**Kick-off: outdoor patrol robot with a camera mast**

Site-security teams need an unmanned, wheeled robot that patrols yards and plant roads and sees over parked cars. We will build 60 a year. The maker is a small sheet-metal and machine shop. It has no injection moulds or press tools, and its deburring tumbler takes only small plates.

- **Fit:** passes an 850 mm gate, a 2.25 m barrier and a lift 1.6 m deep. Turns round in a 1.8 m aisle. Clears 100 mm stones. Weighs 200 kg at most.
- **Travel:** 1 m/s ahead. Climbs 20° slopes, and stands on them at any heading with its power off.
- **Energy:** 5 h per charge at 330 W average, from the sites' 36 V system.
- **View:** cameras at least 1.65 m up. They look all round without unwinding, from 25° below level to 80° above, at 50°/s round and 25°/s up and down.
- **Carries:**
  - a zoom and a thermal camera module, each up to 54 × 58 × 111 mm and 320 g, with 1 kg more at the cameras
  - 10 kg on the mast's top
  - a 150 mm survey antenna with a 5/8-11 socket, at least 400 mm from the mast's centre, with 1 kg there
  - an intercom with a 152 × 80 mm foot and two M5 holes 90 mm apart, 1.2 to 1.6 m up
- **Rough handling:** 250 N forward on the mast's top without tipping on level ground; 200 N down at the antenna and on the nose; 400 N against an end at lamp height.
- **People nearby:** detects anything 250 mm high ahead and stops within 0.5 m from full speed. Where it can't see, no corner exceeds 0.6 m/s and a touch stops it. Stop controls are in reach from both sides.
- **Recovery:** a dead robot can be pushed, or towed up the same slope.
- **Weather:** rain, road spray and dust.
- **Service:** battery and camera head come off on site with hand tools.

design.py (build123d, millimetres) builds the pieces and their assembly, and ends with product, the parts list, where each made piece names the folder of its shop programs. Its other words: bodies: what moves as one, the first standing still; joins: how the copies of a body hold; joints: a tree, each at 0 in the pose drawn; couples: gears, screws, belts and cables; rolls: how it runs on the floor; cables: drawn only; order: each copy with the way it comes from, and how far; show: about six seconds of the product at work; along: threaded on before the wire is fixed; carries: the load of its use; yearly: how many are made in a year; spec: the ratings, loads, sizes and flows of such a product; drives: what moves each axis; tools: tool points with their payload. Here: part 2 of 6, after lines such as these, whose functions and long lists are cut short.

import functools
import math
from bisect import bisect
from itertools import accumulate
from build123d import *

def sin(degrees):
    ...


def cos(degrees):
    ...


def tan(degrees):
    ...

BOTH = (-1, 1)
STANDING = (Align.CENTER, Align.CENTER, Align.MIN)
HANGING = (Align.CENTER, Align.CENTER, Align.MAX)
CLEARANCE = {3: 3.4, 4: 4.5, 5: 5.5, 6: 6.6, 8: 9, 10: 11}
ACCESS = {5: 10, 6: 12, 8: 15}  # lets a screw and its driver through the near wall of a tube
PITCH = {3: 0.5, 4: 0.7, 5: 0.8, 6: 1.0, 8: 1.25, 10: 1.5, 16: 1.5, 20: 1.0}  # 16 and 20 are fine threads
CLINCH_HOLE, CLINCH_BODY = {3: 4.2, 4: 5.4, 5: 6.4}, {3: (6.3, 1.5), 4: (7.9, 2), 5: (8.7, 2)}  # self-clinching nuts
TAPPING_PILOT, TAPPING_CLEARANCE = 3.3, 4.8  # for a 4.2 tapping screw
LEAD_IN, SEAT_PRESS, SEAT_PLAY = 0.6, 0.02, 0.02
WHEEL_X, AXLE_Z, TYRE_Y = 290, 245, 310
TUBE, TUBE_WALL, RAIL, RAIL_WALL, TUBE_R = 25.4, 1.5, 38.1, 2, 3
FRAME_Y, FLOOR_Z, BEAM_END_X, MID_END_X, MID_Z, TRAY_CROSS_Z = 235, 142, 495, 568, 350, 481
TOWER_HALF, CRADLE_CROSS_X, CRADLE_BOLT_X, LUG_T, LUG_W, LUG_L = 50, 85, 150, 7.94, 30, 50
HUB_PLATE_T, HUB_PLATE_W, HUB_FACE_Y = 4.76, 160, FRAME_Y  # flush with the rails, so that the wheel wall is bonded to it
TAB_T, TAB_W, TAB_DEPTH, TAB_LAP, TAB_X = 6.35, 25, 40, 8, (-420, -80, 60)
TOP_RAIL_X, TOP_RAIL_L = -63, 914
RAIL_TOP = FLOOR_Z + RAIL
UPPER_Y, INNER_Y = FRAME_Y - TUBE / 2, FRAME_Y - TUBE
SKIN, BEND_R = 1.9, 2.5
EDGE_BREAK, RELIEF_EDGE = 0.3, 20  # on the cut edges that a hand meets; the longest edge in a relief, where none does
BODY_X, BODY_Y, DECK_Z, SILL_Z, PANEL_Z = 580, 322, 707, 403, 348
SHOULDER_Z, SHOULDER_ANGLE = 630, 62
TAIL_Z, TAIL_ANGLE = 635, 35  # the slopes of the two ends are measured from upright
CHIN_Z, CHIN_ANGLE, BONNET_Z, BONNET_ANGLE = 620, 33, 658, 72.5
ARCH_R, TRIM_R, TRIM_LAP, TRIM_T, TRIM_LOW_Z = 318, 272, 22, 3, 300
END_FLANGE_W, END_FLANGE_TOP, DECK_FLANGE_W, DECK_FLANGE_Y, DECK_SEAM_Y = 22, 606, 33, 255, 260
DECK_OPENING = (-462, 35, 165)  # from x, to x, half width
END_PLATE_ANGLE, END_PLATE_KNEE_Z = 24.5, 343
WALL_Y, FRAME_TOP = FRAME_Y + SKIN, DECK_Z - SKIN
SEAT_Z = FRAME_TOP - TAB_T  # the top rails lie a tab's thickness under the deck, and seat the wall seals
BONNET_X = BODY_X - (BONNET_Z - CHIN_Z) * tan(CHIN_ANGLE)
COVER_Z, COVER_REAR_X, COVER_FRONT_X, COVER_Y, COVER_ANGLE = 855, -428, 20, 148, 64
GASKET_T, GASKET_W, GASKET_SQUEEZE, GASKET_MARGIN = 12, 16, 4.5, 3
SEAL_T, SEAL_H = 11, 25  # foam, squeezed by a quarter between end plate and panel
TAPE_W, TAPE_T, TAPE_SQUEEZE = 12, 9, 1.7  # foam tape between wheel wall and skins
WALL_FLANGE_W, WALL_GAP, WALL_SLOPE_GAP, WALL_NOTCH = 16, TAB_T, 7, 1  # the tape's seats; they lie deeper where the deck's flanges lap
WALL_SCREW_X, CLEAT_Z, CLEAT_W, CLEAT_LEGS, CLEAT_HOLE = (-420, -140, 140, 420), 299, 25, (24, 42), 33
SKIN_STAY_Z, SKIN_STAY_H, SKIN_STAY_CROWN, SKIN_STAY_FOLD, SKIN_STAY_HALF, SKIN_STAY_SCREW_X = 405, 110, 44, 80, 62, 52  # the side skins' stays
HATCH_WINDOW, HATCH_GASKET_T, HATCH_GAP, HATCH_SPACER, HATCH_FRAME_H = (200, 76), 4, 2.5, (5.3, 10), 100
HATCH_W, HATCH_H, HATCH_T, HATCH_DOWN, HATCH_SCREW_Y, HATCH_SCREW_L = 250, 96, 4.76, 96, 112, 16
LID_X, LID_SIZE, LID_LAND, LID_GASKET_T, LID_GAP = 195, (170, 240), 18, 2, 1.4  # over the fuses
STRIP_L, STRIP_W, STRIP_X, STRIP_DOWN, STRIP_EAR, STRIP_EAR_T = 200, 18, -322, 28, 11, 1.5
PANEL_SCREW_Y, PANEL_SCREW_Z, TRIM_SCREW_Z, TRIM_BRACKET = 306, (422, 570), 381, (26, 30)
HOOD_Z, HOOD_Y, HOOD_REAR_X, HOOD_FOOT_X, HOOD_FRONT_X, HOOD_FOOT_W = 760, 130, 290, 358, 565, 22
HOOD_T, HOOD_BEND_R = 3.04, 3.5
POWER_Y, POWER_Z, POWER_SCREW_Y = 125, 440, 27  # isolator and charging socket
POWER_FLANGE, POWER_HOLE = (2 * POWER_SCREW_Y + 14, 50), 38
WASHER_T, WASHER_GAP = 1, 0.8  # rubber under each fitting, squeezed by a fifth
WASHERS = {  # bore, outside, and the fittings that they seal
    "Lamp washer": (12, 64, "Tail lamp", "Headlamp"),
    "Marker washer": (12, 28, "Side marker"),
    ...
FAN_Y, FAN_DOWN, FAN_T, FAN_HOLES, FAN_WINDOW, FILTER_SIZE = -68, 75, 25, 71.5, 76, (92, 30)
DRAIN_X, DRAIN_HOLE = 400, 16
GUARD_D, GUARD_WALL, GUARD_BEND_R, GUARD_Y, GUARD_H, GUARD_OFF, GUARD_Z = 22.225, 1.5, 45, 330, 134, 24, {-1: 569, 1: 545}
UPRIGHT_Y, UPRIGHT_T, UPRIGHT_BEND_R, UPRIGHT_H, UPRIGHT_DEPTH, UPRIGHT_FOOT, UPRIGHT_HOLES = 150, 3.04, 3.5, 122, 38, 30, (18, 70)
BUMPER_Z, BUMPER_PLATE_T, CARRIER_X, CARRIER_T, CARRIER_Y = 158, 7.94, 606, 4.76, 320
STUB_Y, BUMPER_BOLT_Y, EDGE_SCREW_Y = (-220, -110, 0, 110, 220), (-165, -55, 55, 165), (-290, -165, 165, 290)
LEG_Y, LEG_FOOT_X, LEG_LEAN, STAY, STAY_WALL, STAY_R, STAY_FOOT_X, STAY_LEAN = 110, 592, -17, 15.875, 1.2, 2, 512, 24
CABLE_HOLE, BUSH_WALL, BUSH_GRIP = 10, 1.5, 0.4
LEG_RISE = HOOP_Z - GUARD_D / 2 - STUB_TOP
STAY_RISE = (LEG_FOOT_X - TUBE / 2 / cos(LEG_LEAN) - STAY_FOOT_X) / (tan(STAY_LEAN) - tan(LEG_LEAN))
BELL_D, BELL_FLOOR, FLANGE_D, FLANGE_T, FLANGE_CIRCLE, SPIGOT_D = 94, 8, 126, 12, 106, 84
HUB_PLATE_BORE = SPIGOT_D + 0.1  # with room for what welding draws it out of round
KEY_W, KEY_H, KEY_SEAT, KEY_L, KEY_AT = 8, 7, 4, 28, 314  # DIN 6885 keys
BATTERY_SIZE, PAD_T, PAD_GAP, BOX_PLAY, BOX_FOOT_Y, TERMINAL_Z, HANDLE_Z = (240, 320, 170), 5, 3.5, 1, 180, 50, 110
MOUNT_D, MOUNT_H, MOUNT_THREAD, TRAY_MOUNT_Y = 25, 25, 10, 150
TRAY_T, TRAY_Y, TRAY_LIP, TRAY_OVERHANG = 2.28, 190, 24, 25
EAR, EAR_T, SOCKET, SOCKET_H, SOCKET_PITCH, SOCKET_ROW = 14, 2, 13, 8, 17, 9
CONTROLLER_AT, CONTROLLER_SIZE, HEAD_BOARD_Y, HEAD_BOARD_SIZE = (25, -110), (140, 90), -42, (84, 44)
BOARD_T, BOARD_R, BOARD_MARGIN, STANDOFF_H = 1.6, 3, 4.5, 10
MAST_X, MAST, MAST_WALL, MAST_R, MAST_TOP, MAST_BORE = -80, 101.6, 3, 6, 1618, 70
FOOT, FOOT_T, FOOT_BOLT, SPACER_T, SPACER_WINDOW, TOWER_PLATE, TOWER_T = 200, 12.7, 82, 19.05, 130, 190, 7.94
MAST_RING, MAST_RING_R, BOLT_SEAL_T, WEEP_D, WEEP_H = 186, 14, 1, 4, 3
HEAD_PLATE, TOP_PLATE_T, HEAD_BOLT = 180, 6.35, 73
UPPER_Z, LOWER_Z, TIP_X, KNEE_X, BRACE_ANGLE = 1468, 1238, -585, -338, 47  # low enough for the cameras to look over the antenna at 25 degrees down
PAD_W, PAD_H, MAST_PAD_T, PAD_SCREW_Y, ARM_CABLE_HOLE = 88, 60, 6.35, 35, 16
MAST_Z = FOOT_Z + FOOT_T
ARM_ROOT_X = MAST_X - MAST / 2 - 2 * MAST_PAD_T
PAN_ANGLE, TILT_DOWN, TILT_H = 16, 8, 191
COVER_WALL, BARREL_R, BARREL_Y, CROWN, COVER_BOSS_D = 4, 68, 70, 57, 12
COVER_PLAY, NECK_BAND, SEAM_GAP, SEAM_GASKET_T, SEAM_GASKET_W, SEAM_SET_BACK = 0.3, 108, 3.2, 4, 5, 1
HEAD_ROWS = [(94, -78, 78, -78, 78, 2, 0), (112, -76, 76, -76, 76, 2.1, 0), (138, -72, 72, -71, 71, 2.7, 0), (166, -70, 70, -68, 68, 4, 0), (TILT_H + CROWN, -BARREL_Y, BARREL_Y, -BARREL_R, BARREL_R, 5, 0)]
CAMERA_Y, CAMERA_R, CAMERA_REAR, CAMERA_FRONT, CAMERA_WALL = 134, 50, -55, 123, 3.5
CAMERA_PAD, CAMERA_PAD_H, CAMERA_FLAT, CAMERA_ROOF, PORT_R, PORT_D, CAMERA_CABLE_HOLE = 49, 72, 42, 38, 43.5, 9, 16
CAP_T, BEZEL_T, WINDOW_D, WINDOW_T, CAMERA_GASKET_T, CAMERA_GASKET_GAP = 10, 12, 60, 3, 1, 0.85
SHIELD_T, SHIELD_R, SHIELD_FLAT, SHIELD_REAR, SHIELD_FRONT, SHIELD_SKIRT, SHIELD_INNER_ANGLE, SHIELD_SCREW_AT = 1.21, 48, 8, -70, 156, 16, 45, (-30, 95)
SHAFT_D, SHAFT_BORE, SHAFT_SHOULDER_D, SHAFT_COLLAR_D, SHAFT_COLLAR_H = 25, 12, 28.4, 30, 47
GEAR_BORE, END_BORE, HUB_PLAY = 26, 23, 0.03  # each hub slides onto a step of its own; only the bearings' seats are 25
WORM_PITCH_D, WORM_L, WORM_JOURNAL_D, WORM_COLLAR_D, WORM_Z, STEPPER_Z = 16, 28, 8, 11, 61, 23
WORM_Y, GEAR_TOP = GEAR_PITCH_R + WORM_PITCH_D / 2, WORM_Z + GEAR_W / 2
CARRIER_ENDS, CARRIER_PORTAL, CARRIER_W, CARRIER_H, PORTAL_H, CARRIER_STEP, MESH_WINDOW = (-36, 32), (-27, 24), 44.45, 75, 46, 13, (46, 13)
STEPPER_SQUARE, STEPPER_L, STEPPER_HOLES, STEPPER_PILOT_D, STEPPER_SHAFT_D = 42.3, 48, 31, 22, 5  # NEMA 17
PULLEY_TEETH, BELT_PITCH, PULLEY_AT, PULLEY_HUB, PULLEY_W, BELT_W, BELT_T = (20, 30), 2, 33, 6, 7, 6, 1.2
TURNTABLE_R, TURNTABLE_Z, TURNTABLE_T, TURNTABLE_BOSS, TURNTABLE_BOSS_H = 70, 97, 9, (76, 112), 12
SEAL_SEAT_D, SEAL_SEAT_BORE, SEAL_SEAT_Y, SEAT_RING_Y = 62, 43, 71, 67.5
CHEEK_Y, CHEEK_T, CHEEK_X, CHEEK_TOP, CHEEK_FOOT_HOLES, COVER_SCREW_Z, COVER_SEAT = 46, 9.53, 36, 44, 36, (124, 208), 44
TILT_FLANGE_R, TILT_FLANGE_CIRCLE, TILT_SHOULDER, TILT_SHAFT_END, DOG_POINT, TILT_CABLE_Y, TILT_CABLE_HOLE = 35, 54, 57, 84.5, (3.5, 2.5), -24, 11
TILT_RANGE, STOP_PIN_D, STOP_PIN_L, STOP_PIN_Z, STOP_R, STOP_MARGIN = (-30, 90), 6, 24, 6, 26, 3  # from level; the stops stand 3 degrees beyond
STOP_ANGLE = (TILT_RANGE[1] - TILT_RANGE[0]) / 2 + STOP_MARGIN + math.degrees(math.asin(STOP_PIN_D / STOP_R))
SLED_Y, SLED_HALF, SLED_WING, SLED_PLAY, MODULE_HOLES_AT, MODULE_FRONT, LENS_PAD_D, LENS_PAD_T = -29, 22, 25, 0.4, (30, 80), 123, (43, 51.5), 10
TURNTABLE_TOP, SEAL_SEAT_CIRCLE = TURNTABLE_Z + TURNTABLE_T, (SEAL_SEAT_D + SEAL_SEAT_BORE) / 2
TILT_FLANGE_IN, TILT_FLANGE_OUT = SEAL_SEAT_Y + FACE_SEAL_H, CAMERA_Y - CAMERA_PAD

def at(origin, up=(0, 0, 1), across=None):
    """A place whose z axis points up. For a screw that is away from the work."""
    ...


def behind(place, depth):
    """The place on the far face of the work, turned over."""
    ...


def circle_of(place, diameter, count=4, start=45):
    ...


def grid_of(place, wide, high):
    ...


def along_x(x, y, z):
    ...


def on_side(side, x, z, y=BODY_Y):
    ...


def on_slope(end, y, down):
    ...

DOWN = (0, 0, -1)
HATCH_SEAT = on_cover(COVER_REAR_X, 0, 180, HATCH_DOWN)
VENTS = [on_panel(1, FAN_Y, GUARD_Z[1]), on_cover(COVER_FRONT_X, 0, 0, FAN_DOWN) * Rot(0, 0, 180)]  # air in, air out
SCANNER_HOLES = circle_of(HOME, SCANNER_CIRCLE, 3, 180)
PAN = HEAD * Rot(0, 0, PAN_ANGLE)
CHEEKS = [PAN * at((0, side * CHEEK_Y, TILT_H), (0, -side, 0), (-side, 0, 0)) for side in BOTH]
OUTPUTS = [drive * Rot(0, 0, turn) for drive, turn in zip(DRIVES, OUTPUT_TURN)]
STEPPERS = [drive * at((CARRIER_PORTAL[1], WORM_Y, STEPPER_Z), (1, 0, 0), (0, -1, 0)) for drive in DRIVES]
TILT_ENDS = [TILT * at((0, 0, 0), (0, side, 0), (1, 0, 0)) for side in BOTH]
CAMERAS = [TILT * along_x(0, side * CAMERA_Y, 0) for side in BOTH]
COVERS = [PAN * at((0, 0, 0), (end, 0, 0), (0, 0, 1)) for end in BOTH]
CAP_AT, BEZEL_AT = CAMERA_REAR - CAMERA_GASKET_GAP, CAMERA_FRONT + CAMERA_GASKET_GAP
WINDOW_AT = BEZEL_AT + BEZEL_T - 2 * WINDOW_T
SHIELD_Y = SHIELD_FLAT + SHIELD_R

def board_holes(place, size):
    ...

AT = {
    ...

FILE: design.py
    "Belt": [stepper * Pos(0, 0, PULLEY_AT - CARRIER_PORTAL[1] + PULLEY_HUB + (PULLEY_W - BELT_W) / 2) for stepper in STEPPERS],
    "Face seal": [PAN * Pos(0, 0, TURNTABLE_Z)] + [end * Pos(0, 0, TILT_FLANGE_IN) for end in TILT_ENDS],
    "Turntable": [PAN],
    "Neck O-ring": [PAN * Pos(0, 0, TURNTABLE_Z + TURNTABLE_T / 2)],
    "Cheek": CHEEKS[:1],
    "Idler cheek": CHEEKS[1:],
    "Stop dowel": [CHEEKS[0] * Pos(k * STOP_R * sin(STOP_ANGLE), -STOP_R * cos(STOP_ANGLE), -CHEEK_T) for k in BOTH],
    "Stop pin": [OUTPUTS[1] * Rot(0, 0, sum(TILT_RANGE) / 2 - 90) * along_x(SHAFT_BORE / 2 + 1, 0, STOP_PIN_Z)],
    "Seal seat": [behind(cheek, CHEEK_T) for cheek in CHEEKS],
    "Seat screw": [place for cheek in CHEEKS for place in circle_of(cheek, SEAL_SEAT_CIRCLE, 2, 90)],
    "Seat O-ring": [cheek * Pos(0, 0, CHEEK_Y - SEAT_RING_Y) for cheek in CHEEKS],
    "Cheek screw": [behind(cheek * Pos(k * CHEEK_FOOT_HOLES / 2, TILT_H - TURNTABLE_TOP - TURNTABLE_BOSS_H / 2, 0), CHEEK_T) for cheek in CHEEKS for k in BOTH],
    "Tilt shaft": [OUTPUTS[1] * Pos(0, 0, CHEEK_Y)],
    "Tilt spacer": [OUTPUTS[1] * Pos(0, 0, GEAR_TOP)],
    "Head cover": COVERS,
    "Crown gasket": [COVERS[1] * Pos(0, 0, -SEAM_GASKET_T / 2)],
    "Neck gasket": [cover * Pos(0, 0, -SEAM_GASKET_T / 2) for cover in COVERS],
    "Cover screw": [cover * Pos(z, side * (CHEEK_Y + CHEEK_T / 2), COVER_SEAT) for cover in COVERS for z in COVER_SCREW_Z for side in BOTH],
    "Tilt flange": TILT_ENDS,
    "Flange set screw": [end * at((DOG_POINT[1] - (END_BORE - HUB_PLAY) / 2 - 25, 0, (TILT_FLANGE_IN + TILT_FLANGE_OUT) / 2), (-1, 0, 0)) for end in TILT_ENDS],
    "Flange screw": [place for end in TILT_ENDS for place in circle_of(behind(end, -TILT_FLANGE_IN), TILT_FLANGE_CIRCLE)],
    # Cameras: the zoom camera on the right, the thermal one on the left
    "Right camera tube": CAMERAS[:1],
    "Left camera tube": CAMERAS[1:],
    "Camera bush": [behind(end, -TILT_FLANGE_OUT) for end in TILT_ENDS],
    "Camera gasket": [camera * Pos(0, 0, z - CAMERA_GASKET_T / 2) for camera in CAMERAS for z in ((CAP_AT + CAMERA_REAR) / 2, (BEZEL_AT + CAMERA_FRONT) / 2)],
    "Rear cap": [behind(camera, -CAP_AT) for camera in CAMERAS],
    "Bezel": [camera * Pos(0, 0, BEZEL_AT) for camera in CAMERAS],
    "Cap screw": [place for camera in CAMERAS for face in (behind(camera, CAP_T - CAP_AT), camera * Pos(0, 0, BEZEL_AT + BEZEL_T)) for place in circle_of(face, 2 * PORT_R)],
    "Glass window": [CAMERAS[0] * Pos(0, 0, WINDOW_AT)],
    "Germanium window": [CAMERAS[1] * Pos(0, 0, WINDOW_AT)],
    "Sled": CAMERAS,
    "Sled screw": [camera * Pos(k * 13, -8, CAP_AT + SKIN) for camera in CAMERAS for k in BOTH],
    "Module screw": [camera * at((0, SLED_Y - SKIN, z), (0, -1, 0)) for camera in CAMERAS for z in MODULE_HOLES_AT],
    "Zoom camera": CAMERAS[:1],
    "Thermal camera": CAMERAS[1:],
    "Lens pad": [camera * Pos(0, 0, (MODULE_FRONT + WINDOW_AT - LENS_PAD_T) / 2) for camera in CAMERAS],
    "Desiccant": [camera * at((0, SLED_Y, CAMERA_REAR / 2), (0, 1, 0), (1, 0, 0)) for camera in CAMERAS],
    "Right sunshield": CAMERAS[:1],
    "Left sunshield": CAMERAS[1:],
    "Shield spacer": [camera * at((0, CAMERA_R, z), (0, 1, 0)) for camera in CAMERAS for z in SHIELD_SCREW_AT],
}
AT["Tyre"] = AT["Rim"]
AT["Outrigger pad"] = [pad * Pos(0, 0, MAST_PAD_T) for pad in AT["Mast pad"]]
AT["Pad bush"] = [pad * Pos(0, 0, MAST_PAD_T) for pad in AT["Outrigger pad"]]
AT["Tray nut"] = [behind(screw, EAR_T + TRAY_T) for screw in AT["Unit screw"]]
AT["Beacon lens"] = AT["Beacon base"]
AT["Shell screw"] = [tab * Pos(0, 0, SKIN) for tab in AT["Shell tab"]]
AT["Clinch nut"] = [behind(screw, t + SKIN) for name, t in (("Panel screw", SKIN), ("Hood screw", HOOD_T), ("Lid screw", SKIN + LID_GAP), ("Trim screw", SKIN)) for screw in AT[name]]
AT["Cleat screw"] = [cleat * along_x(SKIN, 0, CLEAT_HOLE) for cleat in AT["Wall cleat"]]
AT["Cleat nut"] = [behind(screw, 2 * SKIN) for screw in AT["Cleat screw"]]
AT["Scanner screw"] = [scanner * hole * Pos(0, 0, HOOD_T) for scanner in AT["Laser scanner"] for hole in SCANNER_HOLES]
AT["Strip screw"] = [strip * Pos(k * (STRIP_L + STRIP_EAR) / 2, 0, STRIP_EAR_T) for strip in AT["Light strip"] for k in BOTH]
AT["Strip nut"] = [behind(screw, STRIP_EAR_T + SKIN) for screw in AT["Strip screw"]]
AT["Mast bolt"] = [seal * Pos(0, 0, BOLT_SEAL_T) for seal in AT["Bolt seal"]]
AT.update({name: [place for fitting in fittings for place in AT[fitting]] for name, (_, _, *fittings) in WASHERS.items()})
AT["Power gasket"] = AT["Isolator"] + AT["Charging socket"]
AT["Lamp nut"] = [behind(lamp, SKIN) for name in ("Tail lamp", "Headlamp", "Side marker") for lamp in AT[name]]
AT["Sensor nut"] = [behind(sensor, SKIN) for name in ("Sonar", "Parking camera", "Beacon base") for sensor in AT[name]]
AT["Button nut"] = [behind(button, SKIN) for button in AT["Button washer"]]
AT["Gland nut"] = [behind(gland, SKIN) for gland in AT["Deck gland"]]
AT["Guard screw"] = [upright * Pos(-UPRIGHT_HOLES[0], k * UPRIGHT_HOLES[1] / 2, UPRIGHT_T) for upright in AT["Guard upright"] for k in BOTH]
AT["Guard nut"] = [behind(screw, UPRIGHT_T + SKIN) for screw in AT["Guard screw"]]
AT["Contact edge"] = [carrier * Pos(0, 0, CARRIER_T) for carrier in AT["Bumper carrier"]]
AT["Edge screw"] = [behind(carrier * Pos(y, 0, 0), 0) for carrier in AT["Bumper carrier"] for y in EDGE_SCREW_Y]
AT["Cradle bolt"] = [behind(lug, TUBE_WALL) for lug in AT["Cradle lug"]]
AT["Battery bolt"] = [behind(nut, SKIN + TUBE_WALL) for nut in AT["Battery nut"]]
AT["Tray bolt"] = [behind(mount, TUBE_WALL) for mount in AT["Rubber mount"][:4]]
AT["Tray screw"] = [mount * Pos(0, 0, MOUNT_H + TRAY_T) for mount in AT["Rubber mount"][:4]]
AT["Mount screw"] = [behind(mount, TOP_PLATE_T) for mount in AT["Rubber mount"][4:]]
AT["Board screw"] = [hole * Pos(0, 0, BOARD_T) for name, size in (("Controller board", CONTROLLER_SIZE), ("Head board", HEAD_BOARD_SIZE)) for hole in board_holes(AT[name][0], size)]
AT["Standoff"] = [screw * Pos(0, 0, -BOARD_T - STANDOFF_H) for screw in AT["Board screw"]]
AT["Standoff nut"] = [behind(standoff, TRAY_T) for standoff in AT["Standoff"][:4]]
AT["Slim bearing inner"] = AT["Slim bearing outer"]
AT["Worm bearing inner"] = AT["Worm bearing outer"]
AT["Pulley set screw"] = [pulley * at((d / 2 - 0.5 + 4, 0, PULLEY_HUB / 2), (1, 0, 0)) for name, d in (("Motor pulley", STEPPER_SHAFT_D), ("Worm pulley", WORM_JOURNAL_D)) for pulley in AT[name]]
AT["Shield screw"] = [spacer * Pos(0, 0, SHIELD_Y - CAMERA_R + SHIELD_T) for spacer in AT["Shield spacer"]]


def own(name, *others):
    """The places of other pieces, as seen from the first copy of a piece."""
    back = AT[name][0].inverse()
    return [back * place for other in others for place in AT[other]]


# ---------------------------------------------------------------- Features


def holes(places, diameter, depth, lead=0.0):
    """Round holes that start at the places and run down their axes."""
    with Locations(*[place * Pos(0, 0, lead) for place in places]):
        Cylinder(diameter / 2, depth + lead, align=HANGING, mode=Mode.SUBTRACT)


def tapped(places, size, depth):
    """Blind tapped holes, drilled three pitches deeper than the thread."""
    holes(places, size, depth, 1)
    holes(places, size - PITCH[size], depth + 3 * PITCH[size])


def countersunk(places, size, depth):
    """Clearance holes for ISO 10642 heads."""
    holes(places, CLEARANCE[size], depth)
    with Locations(*places):
        Cone(0, 1.12 * size, 1.12 * size, align=HANGING, mode=Mode.SUBTRACT)


def inside_tube(places, size, across=TUBE):
    """Holes for screws that bear on the inside of a tube's far wall."""
    holes(places, CLEARANCE[size], 5)
    holes(places, ACCESS[size], -1, across)


def sunk(places, by):
    return [place * Pos(0, 0, -by) for place in places]


def turned(*points):
    """A solid of revolution about z through (r, z) points; a third number is a chamfer at that corner."""
    outline = []
    for k, (r, z, *edge) in enumerate(points):
        here = Vector(r, z)
        outline += [here + (Vector(*near[:2]) - here).normalized() * edge[0] for near in (points[k - 1], points[(k + 1) % len(points)])] if edge else [here]
    with BuildSketch(Plane.XZ) as section:
        Polygon(*outline, align=None)
    revolve(section.sketch, Axis.Z)


def ring(inside, outside, low, high, edge=0.0):
    corner = (edge,) if edge else ()
    turned((inside / 2, low, *corner), (outside / 2, low, *corner), (outside / 2, high, *corner), (inside / 2, high, *corner))


def rod(diameter, low, high, x=0.0, y=0.0, mode=Mode.ADD):
    with Locations((x, y, low)):
        Cylinder(diameter / 2, high - low, align=STANDING, mode=mode)


def slab(length, width, low, high, radius=0.0, x=0.0, y=0.0, mode=Mode.ADD, plane=Plane.XY):
    with BuildSketch(plane.offset(low)) as outline:
        with Locations((x, y)):
            RectangleRounded(length, width, radius) if radius else Rectangle(length, width)
    extrude(outline.sketch, high - low, mode=mode)


def hexagon(flats, low, high, mode=Mode.ADD):
    with BuildSketch(Plane.XY.offset(low)) as outline:
        RegularPolygon(flats / 2, 6, major_radius=False)
    extrude(outline.sketch, high - low, mode=mode)


def ring_groove(diameter, width, z):
    """A groove round a piece, down to a diameter."""
    with BuildSketch(Plane.XY.offset(z)) as groove:
        Circle(diameter)
        Circle(diameter / 2, mode=Mode.SUBTRACT)
    extrude(groove.sketch, width / 2, both=True, mode=Mode.SUBTRACT)


def keyseat(diameter, depth, length, z):
    """A round-ended seat for a key on the +x side of a shaft."""
    with BuildSketch(Plane((diameter / 2 - depth, 0, z), x_dir=(0, 0, 1), z_dir=(1, 0, 0))) as slot:
        SlotOverall(length, KEY_W)
    extrude(slot.sketch, 2 * depth, mode=Mode.SUBTRACT)


def keyway(reach, low, high):
    slab(reach, KEY_W, low, high, x=reach / 2, mode=Mode.SUBTRACT)


def square_tube(length, size=TUBE, wall=TUBE_WALL, radius=TUBE_R, start=None, mitres=(0, 0)):
    """A sawn length along z, centred unless its start is given. Mitres slant its ends along x."""
    low = -length / 2 if start is None else start
    with BuildSketch(Plane.XY.offset(low - size)) as section:
        RectangleRounded(size, size, radius)
        RectangleRounded(size - 2 * wall, size - 2 * wall, radius - wall, mode=Mode.SUBTRACT)
    extrude(section.sketch, length + 2 * size)
    for z, mitre, keep in zip((low, low + length), mitres, (Keep.TOP, Keep.BOTTOM)):
        split(bisect_by=Plane((0, 0, z), z_dir=(-sin(mitre), 0, cos(mitre))), keep=keep)


def round_tube(path):
    with BuildSketch(Plane(path @ 0, z_dir=path % 0)) as section:
        Circle(GUARD_D / 2)
        Circle(GUARD_D / 2 - GUARD_WALL, mode=Mode.SUBTRACT)
    sweep(section.sketch, path)


def setback(angle, t=SKIN, r=BEND_R):
    """How far a flat ends short of the sharp corner of its reference face."""
    return (r + t if angle > 0 else r) * tan(abs(angle) / 2)


def flat(plane, points, t=SKIN):
    """A flat of sheet metal on the plane, through points in the plane's own x and y."""
    with BuildSketch(plane) as outline:
        Polygon(*points, align=None)
    extrude(outline.sketch, t, dir=plane.z_dir)


def trapezium(plane, rows, t=SKIN):
    """A symmetric flat through rows of (half width, y)."""
    flat(plane, [*rows, *((-half, y) for half, y in rows[::-1])], t)


def leaf(plane, width, length, t=SKIN):
    trapezium(plane, [(width / 2, 0), (width / 2, length)], t)


def fold(plane, middle, heading, width, angle, t=SKIN, r=BEND_R):
    """A bend at the edge of a flat, toward the metal's side if the angle is positive. Gives the plane of the next flat, with y pointing on."""
    out, normal = plane.x_dir * cos(heading) + plane.y_dir * sin(heading), plane.z_dir
    start, across = plane.from_local_coords(middle), out.cross(normal)
    reach = r + t if angle > 0 else -r
    with BuildSketch(Plane(start + normal * t / 2, x_dir=across, z_dir=out)) as section:
        Rectangle(width, t)
    revolve(section.sketch, Axis(start + normal * reach, across * math.copysign(1, angle)), abs(angle))
    after = normal * cos(angle) - out * sin(angle)
    return Plane(start + (normal - after) * reach, x_dir=across, z_dir=after)


def seen_on(plane, points):
    """Points of the product in a plane's own x and y."""
    return [tuple(plane.to_local_coords(Vector(point)))[:2] for point in points]


def break_edges(sheet, seam=None, shortest=0):
    # Bevels a sheet's cut outline on both faces, but for the butt weld at y = seam, which is dressed flush, and the short edges of reliefs.
    beside = {}
    for face in sheet.faces():
        for edge in face.outer_wire().edges():
            beside.setdefault(edge, []).append(face)
    outward = {edge: sum((face.normal_at(edge @ 0) for face in faces), Vector()) for edge, faces in beside.items()}
    smooth = [edge for edge in beside if outward[edge].length > 2 * cos(1)]
    skin = list(sheet.faces().sort_by(SortBy.AREA)[-2:])
    for face in skin:
        skin += [other for edge in smooth if face in beside[edge] for other in beside[edge] if other not in skin]
    for edge, faces in beside.items():
        if sum(face in skin for face in faces) == 1 and round(edge.center().Y, 2) != seam and edge.length > shortest:
            with BuildSketch(Plane(edge @ 0, x_dir=outward[edge], z_dir=edge % 0)) as bevel:
                Rectangle(2 * EDGE_BREAK * cos(45), 2 * EDGE_BREAK)
            sheet = sheet.cut(sweep(bevel.sketch, edge, mode=Mode.PRIVATE))
    add(sheet, mode=Mode.REPLACE)


def cross_section(x, y0, y1, z0, z1, n, mid, slope, side):
    """Half of an outline across x. n is its fullness (2 an ellipse, 6 nearly square); it leans in from mid by slope, the draft."""
    y, half, high = (y0 + y1) / 2, (y1 - y0) / 2, (z1 if side > 0 else z0) - mid
    lean, turns = min(slope * abs(high), 0.6 * half), [k * math.pi / 400 for k in range(401)]
    rise = [abs(math.sin(t)) ** (2 / n) if 0 < k < 400 else 0 for k, t in enumerate(turns)]
    fine = [Vector(x, y + (half - lean * r) * math.copysign(abs(math.cos(t)) ** (2 / n), math.cos(t)), mid + high * r) for t, r in zip(turns, rise)]
    run = [0, *accumulate((b - a).length for a, b in zip(fine, fine[1:]))]
    spots = [(bisect(run, s := run[-1] * k / 12) - 1, s) for k in range(1, 12)]
    points = [fine[0], *(fine[i] + (fine[i + 1] - fine[i]) * ((s - run[i]) / (run[i + 1] - run[i])) for i, s in spots), fine[-1]]
    ways = [Vector(0, -lean, way * high).normalized() * (run[-1] / 12) for way in (1, -1)]
    return Wire([Edge.make_spline(points, ways, parameters=list(range(13)), scale=False), Edge.make_line((x, y0, mid), (x, y1, mid))])


def even(rows):
    """Rows at even steps, on curves that pass through the given ones and never overshoot them."""
    steps = [math.hypot(b[0] - a[0], max(abs(v - u) for u, v in zip(a[1:5], b[1:5]))) for a, b in zip(rows, rows[1:])]
    rates = [[(v - u) / h for u, v in zip(a, b)] for a, b, h in zip(rows, rows[1:], steps)]
    slopes = [rates[0], *([2 * p * q / (p + q) if p * q > 0 else 0 for p, q in zip(a, b)] for a, b in zip(rates, rates[1:])), rates[-1]]
    out, count = [], 24
    for i in range(count):
        s, k = i * sum(steps) / (count - 1), 0
        while k < len(steps) - 1 and s > steps[k]:
            s, k = s - steps[k], k + 1
        t, h = s / steps[k], steps[k]
        out.append([(1 + 2 * t) * (1 - t) ** 2 * a + t * (1 - t) ** 2 * h * p + t * t * (3 - 2 * t) * b + t * t * (t - 1) * h * q for a, b, p, q in zip(rows[k], rows[k + 1], slopes[k], slopes[k + 1])])
    return out


@functools.cache
def head_body(wall=0.0, draft=1.5):
    """Half of the head's skin: a round neck along x that flows into the tilt barrel. With a wall, the room inside it."""
    rows = [(x, y0 + wall, y1 - wall, z0 + wall, z1 - wall, n, mid) for x, y0, y1, z0, z1, n, mid in HEAD_ROWS]
    _, y0, y1, z0, z1, n, mid = rows.pop()
    rows[0] = (rows[0][0] - bool(wall), *rows[0][1:])
    rows += [(TILT_H + (CROWN - wall) * math.sqrt(1 - f * f), y0, y1, z0 * f, z1 * f, n, mid) for f in (1, 0.99, 0.97, 0.93, 0.87, 0.8, 0.7, 0.6, 0.5, 0.4, 0.3, 0.2, 0.12, 0.05)]
    return Solid.make_loft([cross_section(*row[:6], row[6] - bool(wall), tan(draft), 1) for row in even(rows)])


# ---------------------------------------------------------------- Frame

LENGTH = {
    "Lower rail": 2 * (BEAM_END_X - RAIL),
    "End beam": 2 * FRAME_Y,
    "Cradle rail": 2 * CRADLE_BOLT_X + LUG_W,
    "Cradle cross tube": 2 * BOX_FOOT_Y - TUBE,
    "Middle rail": 2 * MID_END_X,
    "Cross tube": 2 * INNER_Y,
    "Post": SEAT_Z - MID_Z - 2 * TUBE,
    "Top rail": TOP_RAIL_L,
    "Tower post": COVER_Z - SKIN - TOWER_T - FRAME_TOP,
    "Bumper stub": CARRIER_X - BEAM_END_X - BUMPER_PLATE_T,
    "Bumper leg": LEG_RISE / cos(LEG_LEAN),
    "Bumper stay": STAY_RISE / cos(STAY_LEAN),
    "Mast tube": MAST_TOP - MAST_Z,
    "Outrigger boom": ARM_ROOT_X - TIP_X,
    "Outrigger shelf": ARM_ROOT_X - KNEE_X,
    "Outrigger brace": (UPPER_Z - RAIL / 2 - LOWER_Z) / sin(BRACE_ANGLE),
}
MITRES = {
    "Bumper leg": (LEG_LEAN, LEG_LEAN),
    "Bumper stay": (STAY_LEAN, STAY_LEAN - LEG_LEAN - 90),
    "Outrigger shelf": (0, -BRACE_ANGLE / 2),
    "Outrigger brace": (BRACE_ANGLE / 2, BRACE_ANGLE - 90),
}


def make_lower_rail():
    with BuildPart() as rail:
        square_tube(LENGTH["Lower rail"], RAIL, RAIL_WALL)
        holes(own("Lower rail", "Pan screw", "Wall screw"), TAPPING_PILOT, 8)
    return rail.part


def make_end_beam():
    with BuildPart() as beam:
        square_tube(LENGTH["End beam"], RAIL, RAIL_WALL)
        holes(own("End beam", "Pan screw", "End plate screw"), TAPPING_PILOT, 8)
        inside_tube(own("End beam", "Bumper bolt"), 8, RAIL)
        holes(own("End beam", "Bumper plate"), CABLE_HOLE, RAIL + 1, 1)
    return beam.part


def make_cradle_lug():
    with BuildPart() as lug:
        slab(LUG_W, LUG_L, 0, LUG_T, 3, y=(LUG_L - LUG_W) / 2)
        Hole(4)
    return lug.part


def make_middle_rail():
    with BuildPart() as rail:
        square_tube(LENGTH["Middle rail"])
        holes(own("Middle rail", "Wall screw", "Stay screw"), TAPPING_PILOT, 8)
    return rail.part


def make_end_cross_tube():
    with BuildPart() as tube:
        square_tube(LENGTH["Cross tube"])
        holes(own("End cross tube", "End plate screw"), TAPPING_PILOT, 8)
    return tube.part


def make_post():
    with BuildPart() as post:
        square_tube(LENGTH["Post"])
    return post.part


def make_tray_cross_tube():
    with BuildPart() as tube:
        square_tube(LENGTH["Cross tube"])
        inside_tube(own("Tray cross tube", "Tray bolt"), 6)
    return tube.part


def make_top_rail():
    with BuildPart() as rail:
        square_tube(LENGTH["Top rail"])
        holes(own("Top rail", "Wall screw"), TAPPING_PILOT, 8)
    return rail.part


def make_top_cross_tube():
    with BuildPart() as tube:
        square_tube(LENGTH["Cross tube"])
        holes([at((TUBE, 0, side * TRAY_MOUNT_Y), (1, 0, 0)) for side in BOTH], ACCESS[6], 2 * TUBE)
    return tube.part


def make_tower_beam():
    with BuildPart() as beam:
        square_tube(LENGTH["Cross tube"], RAIL, RAIL_WALL)
    return beam.part


def make_tower_post():
    with BuildPart() as post:
        square_tube(LENGTH["Tower post"])
    return post.part


def make_tower_plate():
    with BuildPart() as plate:
        slab(TOWER_PLATE, TOWER_PLATE, 0, TOWER_T, 10)
        Hole(MAST_BORE / 2)
        holes(own("Tower plate", "Mast bolt"), 8, 50)
    return plate.part


def make_hub_plate():
    # Welded in the groove that each rail's corner leaves outside, and inside in runs that stop short of the bell's flange.
    # It is bored first, and the jig holds each pair in line on one arbor. Gearbox and axle are lined up by the housing's spigot in the bell, not by this plate
    with BuildPart() as plate:
        slab(MID_Z - RAIL_TOP, HUB_PLATE_W, 0, HUB_PLATE_T, x=(MID_Z + RAIL_TOP) / 2 - AXLE_Z)
        Hole(HUB_PLATE_BORE / 2)
        chamfer(plate.edges().filter_by(GeomType.CIRCLE).sort_by(Axis.Z)[-1], LEAD_IN)
        holes(own("Hub plate", "Housing bolt"), CLEARANCE[10], 20)
        holes(own("Hub plate", "Bell screw")[:2], CLEARANCE[6], 10)
    return plate.part


def make_shell_tab():
    with BuildPart() as tab:
        slab(TAB_W, TAB_DEPTH, -TAB_T, 0)
        Hole(3)
    return tab.part


# ---------------------------------------------------------------- Skins

SIDE_PLANE = Plane.XZ  # x forward, y up, the metal toward -y


def shoulder(z):
    """The body's half width at a height."""
    return BODY_Y - max(z - SHOULDER_Z, 0) / tan(SHOULDER_ANGLE)


def reach(end, z, inset):
    """The x of the end panel's outer face at a height, moved inward square to it."""
    slopes = [(BODY_X, CHIN_Z, CHIN_ANGLE), (BONNET_X, BONNET_Z, BONNET_ANGLE)] if end > 0 else [(BODY_X, TAIL_Z, TAIL_ANGLE)]
    return end * min(x - (z - z0) * tan(angle) - inset / cos(angle) for x, z0, angle in [(BODY_X, 0, 0), *slopes])


def make_belly_pan(brushed=True):
    # Closes the frame from below
    with BuildPart() as pan:
        slab(2 * BEAM_END_X, 2 * FRAME_Y, FLOOR_Z - SKIN, FLOOR_Z, 5)
        holes(AT["Pan screw"], TAPPING_CLEARANCE, 5, 1)
        holes(AT["Drain valve"], DRAIN_HOLE, 5, 1)
        if brushed:
            break_edges(pan.part)
    return pan.part


def lining(gap):
    """The inside of end panels, deck flanges and deck from the side, rear to front, moved inward by a gap."""
    halves = []
    for end, creases in ((-1, [(BODY_X, TAIL_Z, 0, TAIL_ANGLE)]), (1, [(BODY_X, CHIN_Z, 0, CHIN_ANGLE), (BONNET_X, BONNET_Z, CHIN_ANGLE, BONNET_ANGLE)])):
        points = [(end * (BODY_X - SKIN - gap), PANEL_Z)]
        for x, z, before, after in creases:
            inset, lean = (SKIN + gap) / cos((after - before) / 2), (before + after) / 2
            points.append((end * (x - inset * cos(lean)), z - inset * sin(lean)))
        flange_end = DECK_FLANGE_W + setback(90 - after) - SKIN * tan(after)
        steps = [on_slope(end, 0, flange_end + more) * Pos(0, 0, -gap - sheets * SKIN) for more, sheets in ((3, 1), (1, 2))]
        halves.append([*points, *[(step.position.X, step.position.Z) for step in steps], (reach(end, FRAME_TOP - gap, 2 * SKIN + gap), FRAME_TOP - gap)])
    return halves[0] + halves[1][::-1]


def seat_line(gap, slope_gap):
    """The corners of a line that lies a gap inside the skins, seen from the side: from the middle rail up the rear panel, along the deck, and down the front panel."""
    low = MID_Z + TUBE
    faces = [(-BODY_X, low, 180, gap), (-BODY_X, TAIL_Z, 180 - TAIL_ANGLE, slope_gap), (0, DECK_Z, 90, gap), (BONNET_X, BONNET_Z, BONNET_ANGLE, slope_gap), (BODY_X, CHIN_Z, CHIN_ANGLE, gap), (BODY_X, low, 0, gap)]
    lines = [(90, low), *[(facing, x * cos(facing) + z * sin(facing) - SKIN - inset) for x, z, facing, inset in faces], (90, low)]
    return [((p * sin(b) - q * sin(a)) / sin(b - a), (q * cos(a) - p * cos(b)) / sin(b - a)) for (a, p), (b, q) in zip(lines, lines[1:])]

def wheel_wall(side):
    """Bonded to rails and hub plates. Five flanges turn inward and, with the top rail, make one seat for the wall seal; adhesive fills their notches and the seams with the end plates."""
    face = Plane((0, side * WALL_Y, 0), x_dir=(side, 0, 0), z_dir=(0, -side, 0))
    seat, edge = ([Vector(side * x, z) for x, z in seat_line(WALL_GAP + more, WALL_SLOPE_GAP + more)] for more in (0, setback(90)))
    top = [low + (high - low) * (SEAT_Z - low.Y) / (high.Y - low.Y) for low, high in ((edge[1], edge[2]), (edge[4], edge[3]))]
    below = [(abs(edge[0].X), END_PLATE_KNEE_Z), (BEAM_END_X, RAIL_TOP), (BEAM_END_X, FLOOR_Z)]
    flat(face, [edge[1], *top, *edge[4:6], *[(side * x, z) for x, z in below], *[(-side * x, z) for x, z in below[::-1]]])
    for k in (0, 1, 3, 4, 5):
        along = (edge[k + 1] - edge[k]).normalized()
        start, end = (seat[n] - edge[k] if n in (2, 3) else edge[n] - edge[k] + along * (WALL_NOTCH if n == k else -WALL_NOTCH) for n in (k, k + 1))
        middle, width = edge[k] + along * (start + end).dot(along) / 2, (end - start).dot(along)
        leaf(fold(face, (middle.X, middle.Y), math.degrees(math.atan2(along.Y, along.X)) + 90 * side, width, 90), width, WALL_FLANGE_W)
    holes(AT["Wall screw"] + AT["Stay screw"], TAPPING_CLEARANCE, 5, 1)
    holes(AT["Driver screw"] + AT["Cleat screw"], CLEARANCE[4], 10, 1)
    holes(AT["Grommet"], CABLE_HOLE, 5, 1)
    holes([on_side(side, end * WHEEL_X, AXLE_Z, WALL_Y) for end in BOTH], FLANGE_D + 2, 5, 1)


def make_right_wheel_wall(brushed=True):
    with BuildPart() as wall:
        wheel_wall(-1)
        if brushed:
            break_edges(wall.part, shortest=RELIEF_EDGE)
    return wall.part


def make_left_wheel_wall(brushed=True):
    with BuildPart() as wall:
        wheel_wall(1)
        if brushed:
            break_edges(wall.part, shortest=RELIEF_EDGE)
    return wall.part


def make_wall_seal():
    # One length of soft foam tape, stuck by its broad face to the wall's flanges and the top rail. The skins squeeze it by 29 percent; on the slopes by 22, and by 43 under the deck's flanges
    inside, low = seat_line(TAPE_T - TAPE_SQUEEZE, TAPE_T - TAPE_SQUEEZE), MID_Z + (TUBE + SEAL_H) / 2
    with BuildPart() as seal:
        with BuildSketch(SIDE_PLANE) as band:
            Polygon(*lining(-TAPE_SQUEEZE), align=None)
            fillet(band.vertices().filter_by(lambda v: low < v.Y < BONNET_Z or v.Y > FRAME_TOP), BEND_R + TAPE_SQUEEZE)
            Polygon(*inside[1:-1], *[(x, PANEL_Z) for x, _ in (inside[-1], inside[0])], align=None, mode=Mode.SUBTRACT)
            Rectangle(4 * BODY_X, 2 * low, mode=Mode.SUBTRACT)
        extrude(amount=TAPE_W / 2, both=True)
    return seal.part


def end_plate():
    low, high = 90 - END_PLATE_ANGLE, END_PLATE_ANGLE
    lip = Plane((MID_END_X + SKIN, 0, 0), x_dir=(0, -1, 0), z_dir=(-1, 0, 0))
    corner_x = MID_END_X + SKIN - (END_PLATE_KNEE_Z - RAIL_TOP) * tan(high)
    run = (END_PLATE_KNEE_Z - RAIL_TOP) / cos(high) - setback(low) - setback(high)
    width = 2 * FRAME_Y - 1
    trapezium(lip, [(width / 2, END_PLATE_KNEE_Z + setback(high)), (width / 2, MID_Z + TUBE)])
    slope = fold(lip, (0, END_PLATE_KNEE_Z + setback(high)), -90, width, high)
    leaf(slope, width, run)
    foot = fold(slope, (0, run), 90, width, low)
    leaf(foot, width, corner_x - setback(low) - (BEAM_END_X - RAIL + 4))
    holes(AT["End plate screw"], TAPPING_CLEARANCE, 5, 1)


def make_end_plate(brushed=True):
    with BuildPart() as plate:
        end_plate()
        if brushed:
            break_edges(plate.part)
    return plate.part


def make_front_end_plate(brushed=True):
    # With a hole for the low scanner's lead
    with BuildPart() as plate:
        end_plate()
        holes(AT["Plate grommet"], CABLE_HOLE, 5, 1)
        if brushed:
            break_edges(plate.part)
    return plate.part


def make_wall_cleat():
    # Its screw draws the wheel wall's corner onto an end plate's edge. It is bonded inside that plate
    (foot, leg), back = CLEAT_LEGS, setback(90)
    with BuildPart() as cleat:
        slab(foot - back, CLEAT_W, 0, SKIN, x=-(foot + back) / 2)
        leaf(fold(Plane.XY, (-back, 0), 0, CLEAT_W, 90), CLEAT_W, leg - back)
        holes(own("Wall cleat", "Cleat screw")[:1], CLINCH_HOLE[4], 5)
    return cleat.part


def make_panel_seal():
    # Keeps road spray out from behind the end panel
    with BuildPart() as seal:
        slab(2 * FRAME_Y - 1, SEAL_H, 0, SEAL_T)
        holes([place for place in own("Panel seal", "End plate screw") if abs(place.position.Z) < SEAL_T], 12, SEAL_T, SEAL_T)
    return seal.part


# The shell is a deck and two side skins, butt welded and dressed flush before painting
DECK_PLANE = Plane((0, 0, DECK_Z), x_dir=(1, 0, 0), z_dir=DOWN)
DECK_ENDS = (reach(-1, DECK_Z, SKIN) + setback(90 - TAIL_ANGLE), reach(1, DECK_Z, SKIN) - setback(90 - BONNET_ANGLE))


def make_deck():
    x0, x1 = DECK_ENDS
    with BuildPart() as deck:
        slab(x1 - x0, 2 * DECK_SEAM_Y, 0, SKIN, x=(x0 + x1) / 2, plane=DECK_PLANE)
        for x, heading, angle in ((x0, 180, 90 - TAIL_ANGLE), (x1, 0, 90 - BONNET_ANGLE)):
            leaf(fold(DECK_PLANE, (x, 0), heading, 2 * DECK_FLANGE_Y, angle), 2 * DECK_FLANGE_Y, DECK_FLANGE_W)
        slab(DECK_OPENING[1] - DECK_OPENING[0], 2 * DECK_OPENING[2], DECK_Z - 3, DECK_Z + 1, 20, x=sum(DECK_OPENING[:2]) / 2, mode=Mode.SUBTRACT)
        slab(*[size - 2 * LID_LAND for size in LID_SIZE], DECK_Z - 3, DECK_Z + 1, 10, x=LID_X, mode=Mode.SUBTRACT)
        holes(AT["Panel screw"] + sunk(AT["Hood screw"], HOOD_T - SKIN) + sunk(AT["Lid screw"], LID_GAP), CLINCH_HOLE[5], 5)
        for name, diameter in (("Shell screw", 7), ("Deck gland", 16.5), ("Beacon base", 20.5), ("Button washer", 22.5)):
            holes(AT[name], diameter, 2 * SKIN + 1, 1)
    return deck.part


def side_skin(side):
    """A strip of the deck, the shoulder, and the side with its arches and end flanges."""
    (x0, x1), knee = DECK_ENDS, 90 - SHOULDER_ANGLE
    half = shoulder(DECK_Z) - setback(SHOULDER_ANGLE)
    end_x, gap = BODY_X - SKIN - setback(90), SKIN + 0.4
    high, low = DECK_Z - setback(SHOULDER_ANGLE) * sin(SHOULDER_ANGLE), SHOULDER_Z + setback(knee) * sin(SHOULDER_ANGLE)
    chin_x, top = reach(1, low, gap), SHOULDER_Z - setback(knee)
    strip_edge = [(reach(-1, high, gap), high), (reach(1, high, gap), high), (reach(1, BONNET_Z - 1.5, gap), BONNET_Z - 1.5), (chin_x, low), (-end_x, low), (-end_x, TAIL_Z + 5)]
    side_edge = [(-end_x, top), (chin_x, top), (end_x, top - 4), (end_x, SILL_Z), (-end_x, SILL_Z)]
    slab(x1 - x0, half - DECK_SEAM_Y, 0, SKIN, x=(x0 + x1) / 2, y=-side * (half + DECK_SEAM_Y) / 2, plane=DECK_PLANE)
    strip = fold(DECK_PLANE, ((x0 + x1) / 2, -side * half), -90 * side, x1 - x0, SHOULDER_ANGLE)
    flat(strip, seen_on(strip, [(x, side * shoulder(z), z) for x, z in strip_edge]))
    wall = fold(strip, seen_on(strip, [((chin_x - end_x) / 2, side * shoulder(low), low)])[0], 90, chin_x + end_x, knee)
    flat(wall, seen_on(wall, [(x, side * BODY_Y, z) for x, z in side_edge]))
    for end in BOTH:
        middle = seen_on(wall, [(end * end_x, side * BODY_Y, (SILL_Z + END_FLANGE_TOP) / 2)])[0]
        flange = fold(wall, middle, 0 if end * wall.x_dir.X > 0 else 180, END_FLANGE_TOP - SILL_Z, 90)
        leaf(flange, END_FLANGE_TOP - SILL_Z, END_FLANGE_W)
    holes([on_side(side, end * WHEEL_X, AXLE_Z) for end in BOTH], 2 * ARCH_R, SKIN + 1, 1)
    holes(AT["Panel screw"], CLINCH_HOLE[5], 5)
    holes(AT["Side marker"], 12.5, 3, 1)
    holes(AT["Sonar"][6:], 20.5, 3, 1)


def make_right_side_skin(brushed=True):
    with BuildPart() as skin:
        side_skin(-1)
        if brushed:
            break_edges(skin.part, -DECK_SEAM_Y)
    return skin.part


def make_left_side_skin(brushed=True):
    with BuildPart() as skin:
        side_skin(1)
        if brushed:
            break_edges(skin.part, DECK_SEAM_Y)
    return skin.part


def make_arch_trim():
    end_x = BODY_X - SKIN - setback(90) - 1
    with BuildPart() as trim:
        with BuildSketch(SIDE_PLANE):
            with Locations(*[(end * WHEEL_X, AXLE_Z) for end in BOTH]):
                Circle(ARCH_R + TRIM_LAP)
                Circle(TRIM_R, mode=Mode.SUBTRACT)
            Polygon((-end_x, PANEL_Z), (-WHEEL_X, PANEL_Z), (-WHEEL_X, TRIM_LOW_Z), (WHEEL_X, TRIM_LOW_Z), (WHEEL_X, SILL_Z), (end_x, SILL_Z), (end_x, DECK_Z), (-end_x, DECK_Z), align=None, mode=Mode.INTERSECT)
        extrude(amount=TRIM_T, dir=SIDE_PLANE.z_dir)
    return trim.part


def make_trim_bracket():
    # Ties the tail of an arch trim to the rear panel's corner
    (leg, wide), back = TRIM_BRACKET, setback(90)
    with BuildPart() as bracket:
        slab(leg - back, wide, 0, SKIN, x=-(leg + back) / 2)
        leaf(fold(Plane.XY, (-back, 0), 0, wide, 90), wide, leg - back)
        holes(own("Trim bracket", "Trim screw")[:1], CLINCH_HOLE[5], 5)
    return bracket.part


def make_skin_stay():
    # A hat between the tyres. Its crown is bonded behind the arch trim and carries the side skin's tongue; its feet stand on the wheel wall and are screwed to the middle rail
    depth, crown = BODY_Y - SKIN - TRIM_T - WALL_Y - SKIN, SKIN_STAY_CROWN / 2
    rise = (2 * BEND_R + SKIN) * (1 - cos(SKIN_STAY_FOLD))
    with BuildPart() as stay:
        slab(SKIN_STAY_CROWN, SKIN_STAY_H, 0, SKIN)
        for k in BOTH:
            leg, length = fold(Plane.XY, (k * crown, 0), 90 - 90 * k, SKIN_STAY_H, SKIN_STAY_FOLD), (depth - rise) / sin(SKIN_STAY_FOLD)
            leaf(leg, SKIN_STAY_H, length)
            foot = fold(leg, (0, length), 90, SKIN_STAY_H, -SKIN_STAY_FOLD)
            leaf(foot, SKIN_STAY_H, SKIN_STAY_HALF - abs(foot.origin.X))
        holes(own("Skin stay", "Stay screw")[:2], TAPPING_CLEARANCE, 3, 1)
    return stay.part


def panel_slope(plane, low, high, lean, before, after):
    """A sloping flat of an end panel between two heights; it narrows with the shoulders. Gives its length."""
    length = (high - low) / cos(lean) - before - after
    heights = [low + before * cos(lean), high - after * cos(lean)]
    rows = [(shoulder(z) - 1, y) for z, y in zip(heights, (0, length))]
    if heights[0] < SHOULDER_Z:
        rows.insert(1, (BODY_Y - 1, (SHOULDER_Z - heights[0]) / cos(lean)))
    trapezium(plane, rows)
    return length, 2 * rows[-1][0]


def panel_holes(lamp):
    for names, diameter in ((("Panel screw",), 6), (("Guard nut",), CLEARANCE[6]), ((lamp,), 12.5), (("Sonar", "Parking camera"), 20.5)):
        holes([place for name in names for place in AT[name]], diameter, 3, 1)


def vent_holes(vent):
    holes([vent], FAN_WINDOW, 3, 1)
    holes(grid_of(vent, FAN_HOLES, FAN_HOLES), CLEARANCE[4], 3, 1)


def make_rear_panel(brushed=True):
    face = Plane((-BODY_X, 0, 0), x_dir=(0, 1, 0), z_dir=(1, 0, 0))
    back = setback(TAIL_ANGLE)
    half = shoulder(TAIL_Z + back * cos(TAIL_ANGLE)) - 1
    with BuildPart() as panel:
        trapezium(face, [(BODY_Y - 1, PANEL_Z), (BODY_Y - 1, SHOULDER_Z - 4), (half, TAIL_Z - back)])
        panel_slope(fold(face, (0, TAIL_Z - back), 90, 2 * half, TAIL_ANGLE), TAIL_Z, DECK_Z, TAIL_ANGLE, back, 0)
        panel_holes("Tail lamp")
        holes(AT["Sonar controller screw"], CLEARANCE[4], 3, 1)
        holes(AT["Trim screw"], 6, 3, 1)
        if brushed:
            break_edges(panel.part)
    return panel.part


def make_front_panel(brushed=True):
    face = Plane((BODY_X, 0, 0), x_dir=(0, -1, 0), z_dir=(-1, 0, 0))
    first, second = setback(CHIN_ANGLE), setback(BONNET_ANGLE - CHIN_ANGLE)
    with BuildPart() as panel:
        trapezium(face, [(WALL_Y, PANEL_Z), (WALL_Y, SILL_Z), (BODY_Y - 1, SILL_Z), (BODY_Y - 1, CHIN_Z - first)])
        chin = fold(face, (0, CHIN_Z - first), 90, 2 * (BODY_Y - 1), CHIN_ANGLE)
        length, width = panel_slope(chin, CHIN_Z, BONNET_Z, CHIN_ANGLE, first, second)
        bonnet = fold(chin, (0, length), 90, width, BONNET_ANGLE - CHIN_ANGLE)
        trapezium(bonnet, [(width / 2, 0), (shoulder(DECK_Z) - 1, (DECK_Z - BONNET_Z) / cos(BONNET_ANGLE) - second - 2)])
        panel_holes("Headlamp")
        holes(AT["Power screw"], CLEARANCE[4], 3, 1)
        holes(AT["Power gasket"], POWER_HOLE, 3, 1)
        vent_holes(VENTS[0])
        if brushed:
            break_edges(panel.part)
    return panel.part


def make_power_gasket():
    # Behind the front panel, under the isolator and the charging socket
    with BuildPart() as gasket:
        slab(*POWER_FLANGE, 0, WASHER_T, 6)
        Hole(POWER_HOLE / 2)
        with GridLocations(2 * POWER_SCREW_Y, 0, 2, 1):
            Hole(CLEARANCE[4] / 2)
    return gasket.part


COVER_SLOPE = (COVER_Z - DECK_Z - GASKET_T + GASKET_SQUEEZE - SKIN * cos(COVER_ANGLE)) / sin(COVER_ANGLE)
COVER_SPREAD = COVER_SLOPE * cos(COVER_ANGLE)


def make_deck_cover(brushed=True):
    """Four faces folded down from the top; their corner seams are welded."""
    top = Plane(((COVER_REAR_X + COVER_FRONT_X) / 2, 0, COVER_Z), x_dir=(1, 0, 0), z_dir=DOWN)
    half_x, back, relief, seam = (COVER_FRONT_X - COVER_REAR_X) / 2, setback(COVER_ANGLE), 2, SKIN / sin(COVER_ANGLE) + 0.2
    with BuildPart() as cover:
        with BuildSketch(top):
            Rectangle(2 * (half_x - back), 2 * (COVER_Y - back))
            with GridLocations(2 * (half_x - back), 2 * (COVER_Y - back), 2, 2):
                Circle(relief, mode=Mode.SUBTRACT)
        extrude(amount=SKIN)
        for heading in (0, 90, 180, 270):
            out, half = (COVER_Y, half_x) if heading % 180 else (half_x, COVER_Y)
            face = fold(top, ((out - back) * cos(heading), (out - back) * sin(heading)), heading, 2 * (half - back - relief), COVER_ANGLE)
            trapezium(face, [(half - back - relief, 0), (half + (back + 5) * cos(COVER_ANGLE) - seam, 5), (half + COVER_SPREAD - seam, COVER_SLOPE - back)])
        holes(AT["Mast spacer"], MAST_BORE, 3, 1)
        holes(AT["Mast bolt"], CLEARANCE[8], 40)
        holes(AT["Hatch spacer"], CLEARANCE[5], 3, 1)
        holes(AT["Light strip"], 8, 3, 1)
        holes(AT["Strip screw"], CLINCH_HOLE[4], 5)
        vent_holes(VENTS[1])
        slab(*HATCH_WINDOW, -3, 1, 8, mode=Mode.SUBTRACT, plane=Plane(HATCH_SEAT))
        if brushed:
            break_edges(cover.part)
    return cover.part


def make_cover_gasket():
    # A dam round the deck's opening. The cover's edge sinks 4.5 into it, which takes up 3 either way from the tower's height and the folds
    length, width = (size + 2 * (COVER_SPREAD + GASKET_MARGIN) for size in (COVER_FRONT_X - COVER_REAR_X, 2 * COVER_Y))
    with BuildPart() as gasket:
        slab(length, width, 0, GASKET_T, 3)
        slab(length - 2 * GASKET_W, width - 2 * GASKET_W, 0, GASKET_T, 3, mode=Mode.SUBTRACT)
    return gasket.part


def make_hatch_frame():
    # Bonded inside the cover, it keeps the window's rim flat under the gasket and takes the hatch's screws
    with BuildPart() as frame:
        slab(HATCH_W, HATCH_FRAME_H, 0, HATCH_T, 10)
        slab(*HATCH_WINDOW, 0, HATCH_T, 8, mode=Mode.SUBTRACT)
        holes(own("Hatch frame", "Hatch spacer"), 5, SKIN + HATCH_T + 1)
    return frame.part


def make_hatch_gasket():
    # Soft foam, squeezed by 1.5 where the hatch stops on its two spacers, and by 0.8 or more midway along its edges
    with BuildPart() as gasket:
        slab(HATCH_W - 2, HATCH_H - 2, 0, HATCH_GASKET_T, 9)
        slab(*HATCH_WINDOW, 0, HATCH_GASKET_T, 8, mode=Mode.SUBTRACT)
        holes(own("Hatch gasket", "Hatch spacer"), HATCH_SPACER[1], 1, HATCH_GASKET_T + 1)
    return gasket.part


def make_hatch():
    # Plate, so that two screws keep it on its gasket all round
    with BuildPart() as hatch:
        slab(HATCH_W, HATCH_H, -HATCH_T, 0, 10)
        holes(own("Hatch", "Hatch knob", "Hatch screw"), CLEARANCE[5], HATCH_T + 1, 1)
    return hatch.part


def make_lid_gasket():
    # Squeezed by 30 percent under the service lid
    with BuildPart() as gasket:
        slab(*[size - 1 for size in LID_SIZE], 0, LID_GASKET_T, 9)
        slab(*[size - 2 * LID_LAND for size in LID_SIZE], 0, LID_GASKET_T, 10, mode=Mode.SUBTRACT)
        holes(own("Lid gasket", "Lid screw"), CLEARANCE[5], 7)
    return gasket.part


def make_service_lid():
    # Opens the deck over both fuse blocks
    with BuildPart() as lid:
        slab(*LID_SIZE, -SKIN, 0, 10)
        holes(own("Service lid", "Lid screw"), CLEARANCE[5], 3, 1)
    return lid.part


def make_scanner_hood(brushed=True):
    roof = Plane(((HOOD_REAR_X + HOOD_FRONT_X) / 2, 0, HOOD_Z), x_dir=(1, 0, 0), z_dir=DOWN)
    t, r = HOOD_T, HOOD_BEND_R
    length, half = HOOD_FRONT_X - HOOD_REAR_X, HOOD_Y - setback(90, t, r)
    high, low = HOOD_Z - setback(90, t, r), DECK_Z + t + setback(-90, t, r)
    edge = [(HOOD_REAR_X, high), (HOOD_FRONT_X, high), (HOOD_FRONT_X, HOOD_Z - 14), (436, HOOD_Z - 14), (428, HOOD_Z - 27), (368, HOOD_Z - 27), (HOOD_FOOT_X, low), (HOOD_REAR_X, low)]
    with BuildPart() as hood:
        slab(length, 2 * half, 0, t, plane=roof)
        for side in BOTH:
            cheek = fold(roof, (0, -side * half), -90 * side, length, 90, t, r)
            flat(cheek, seen_on(cheek, [(x, side * HOOD_Y, z) for x, z in edge]), t)
            middle = seen_on(cheek, [((HOOD_REAR_X + HOOD_FOOT_X) / 2, side * HOOD_Y, low)])[0]
            leaf(fold(cheek, middle, 90, HOOD_FOOT_X - HOOD_REAR_X, -90, t, r), HOOD_FOOT_X - HOOD_REAR_X, HOOD_FOOT_W, t)
        holes(AT["Hood screw"], 6, t + 1, 1)
        holes(AT["Scanner screw"], CLEARANCE[4], t + 1, 1)
        if brushed:
            break_edges(hood.part)
    return hood.part


# ---------------------------------------------------------------- Guards and bumpers

GUARD_SEAM = 0.6


def guard_corners():
    y = GUARD_H / 2
    return [(GUARD_SEAM / 2, -y), (GUARD_Y, -y), (GUARD_Y, y), (-GUARD_Y, y), (-GUARD_Y, -y), (-GUARD_SEAM / 2, -y)]
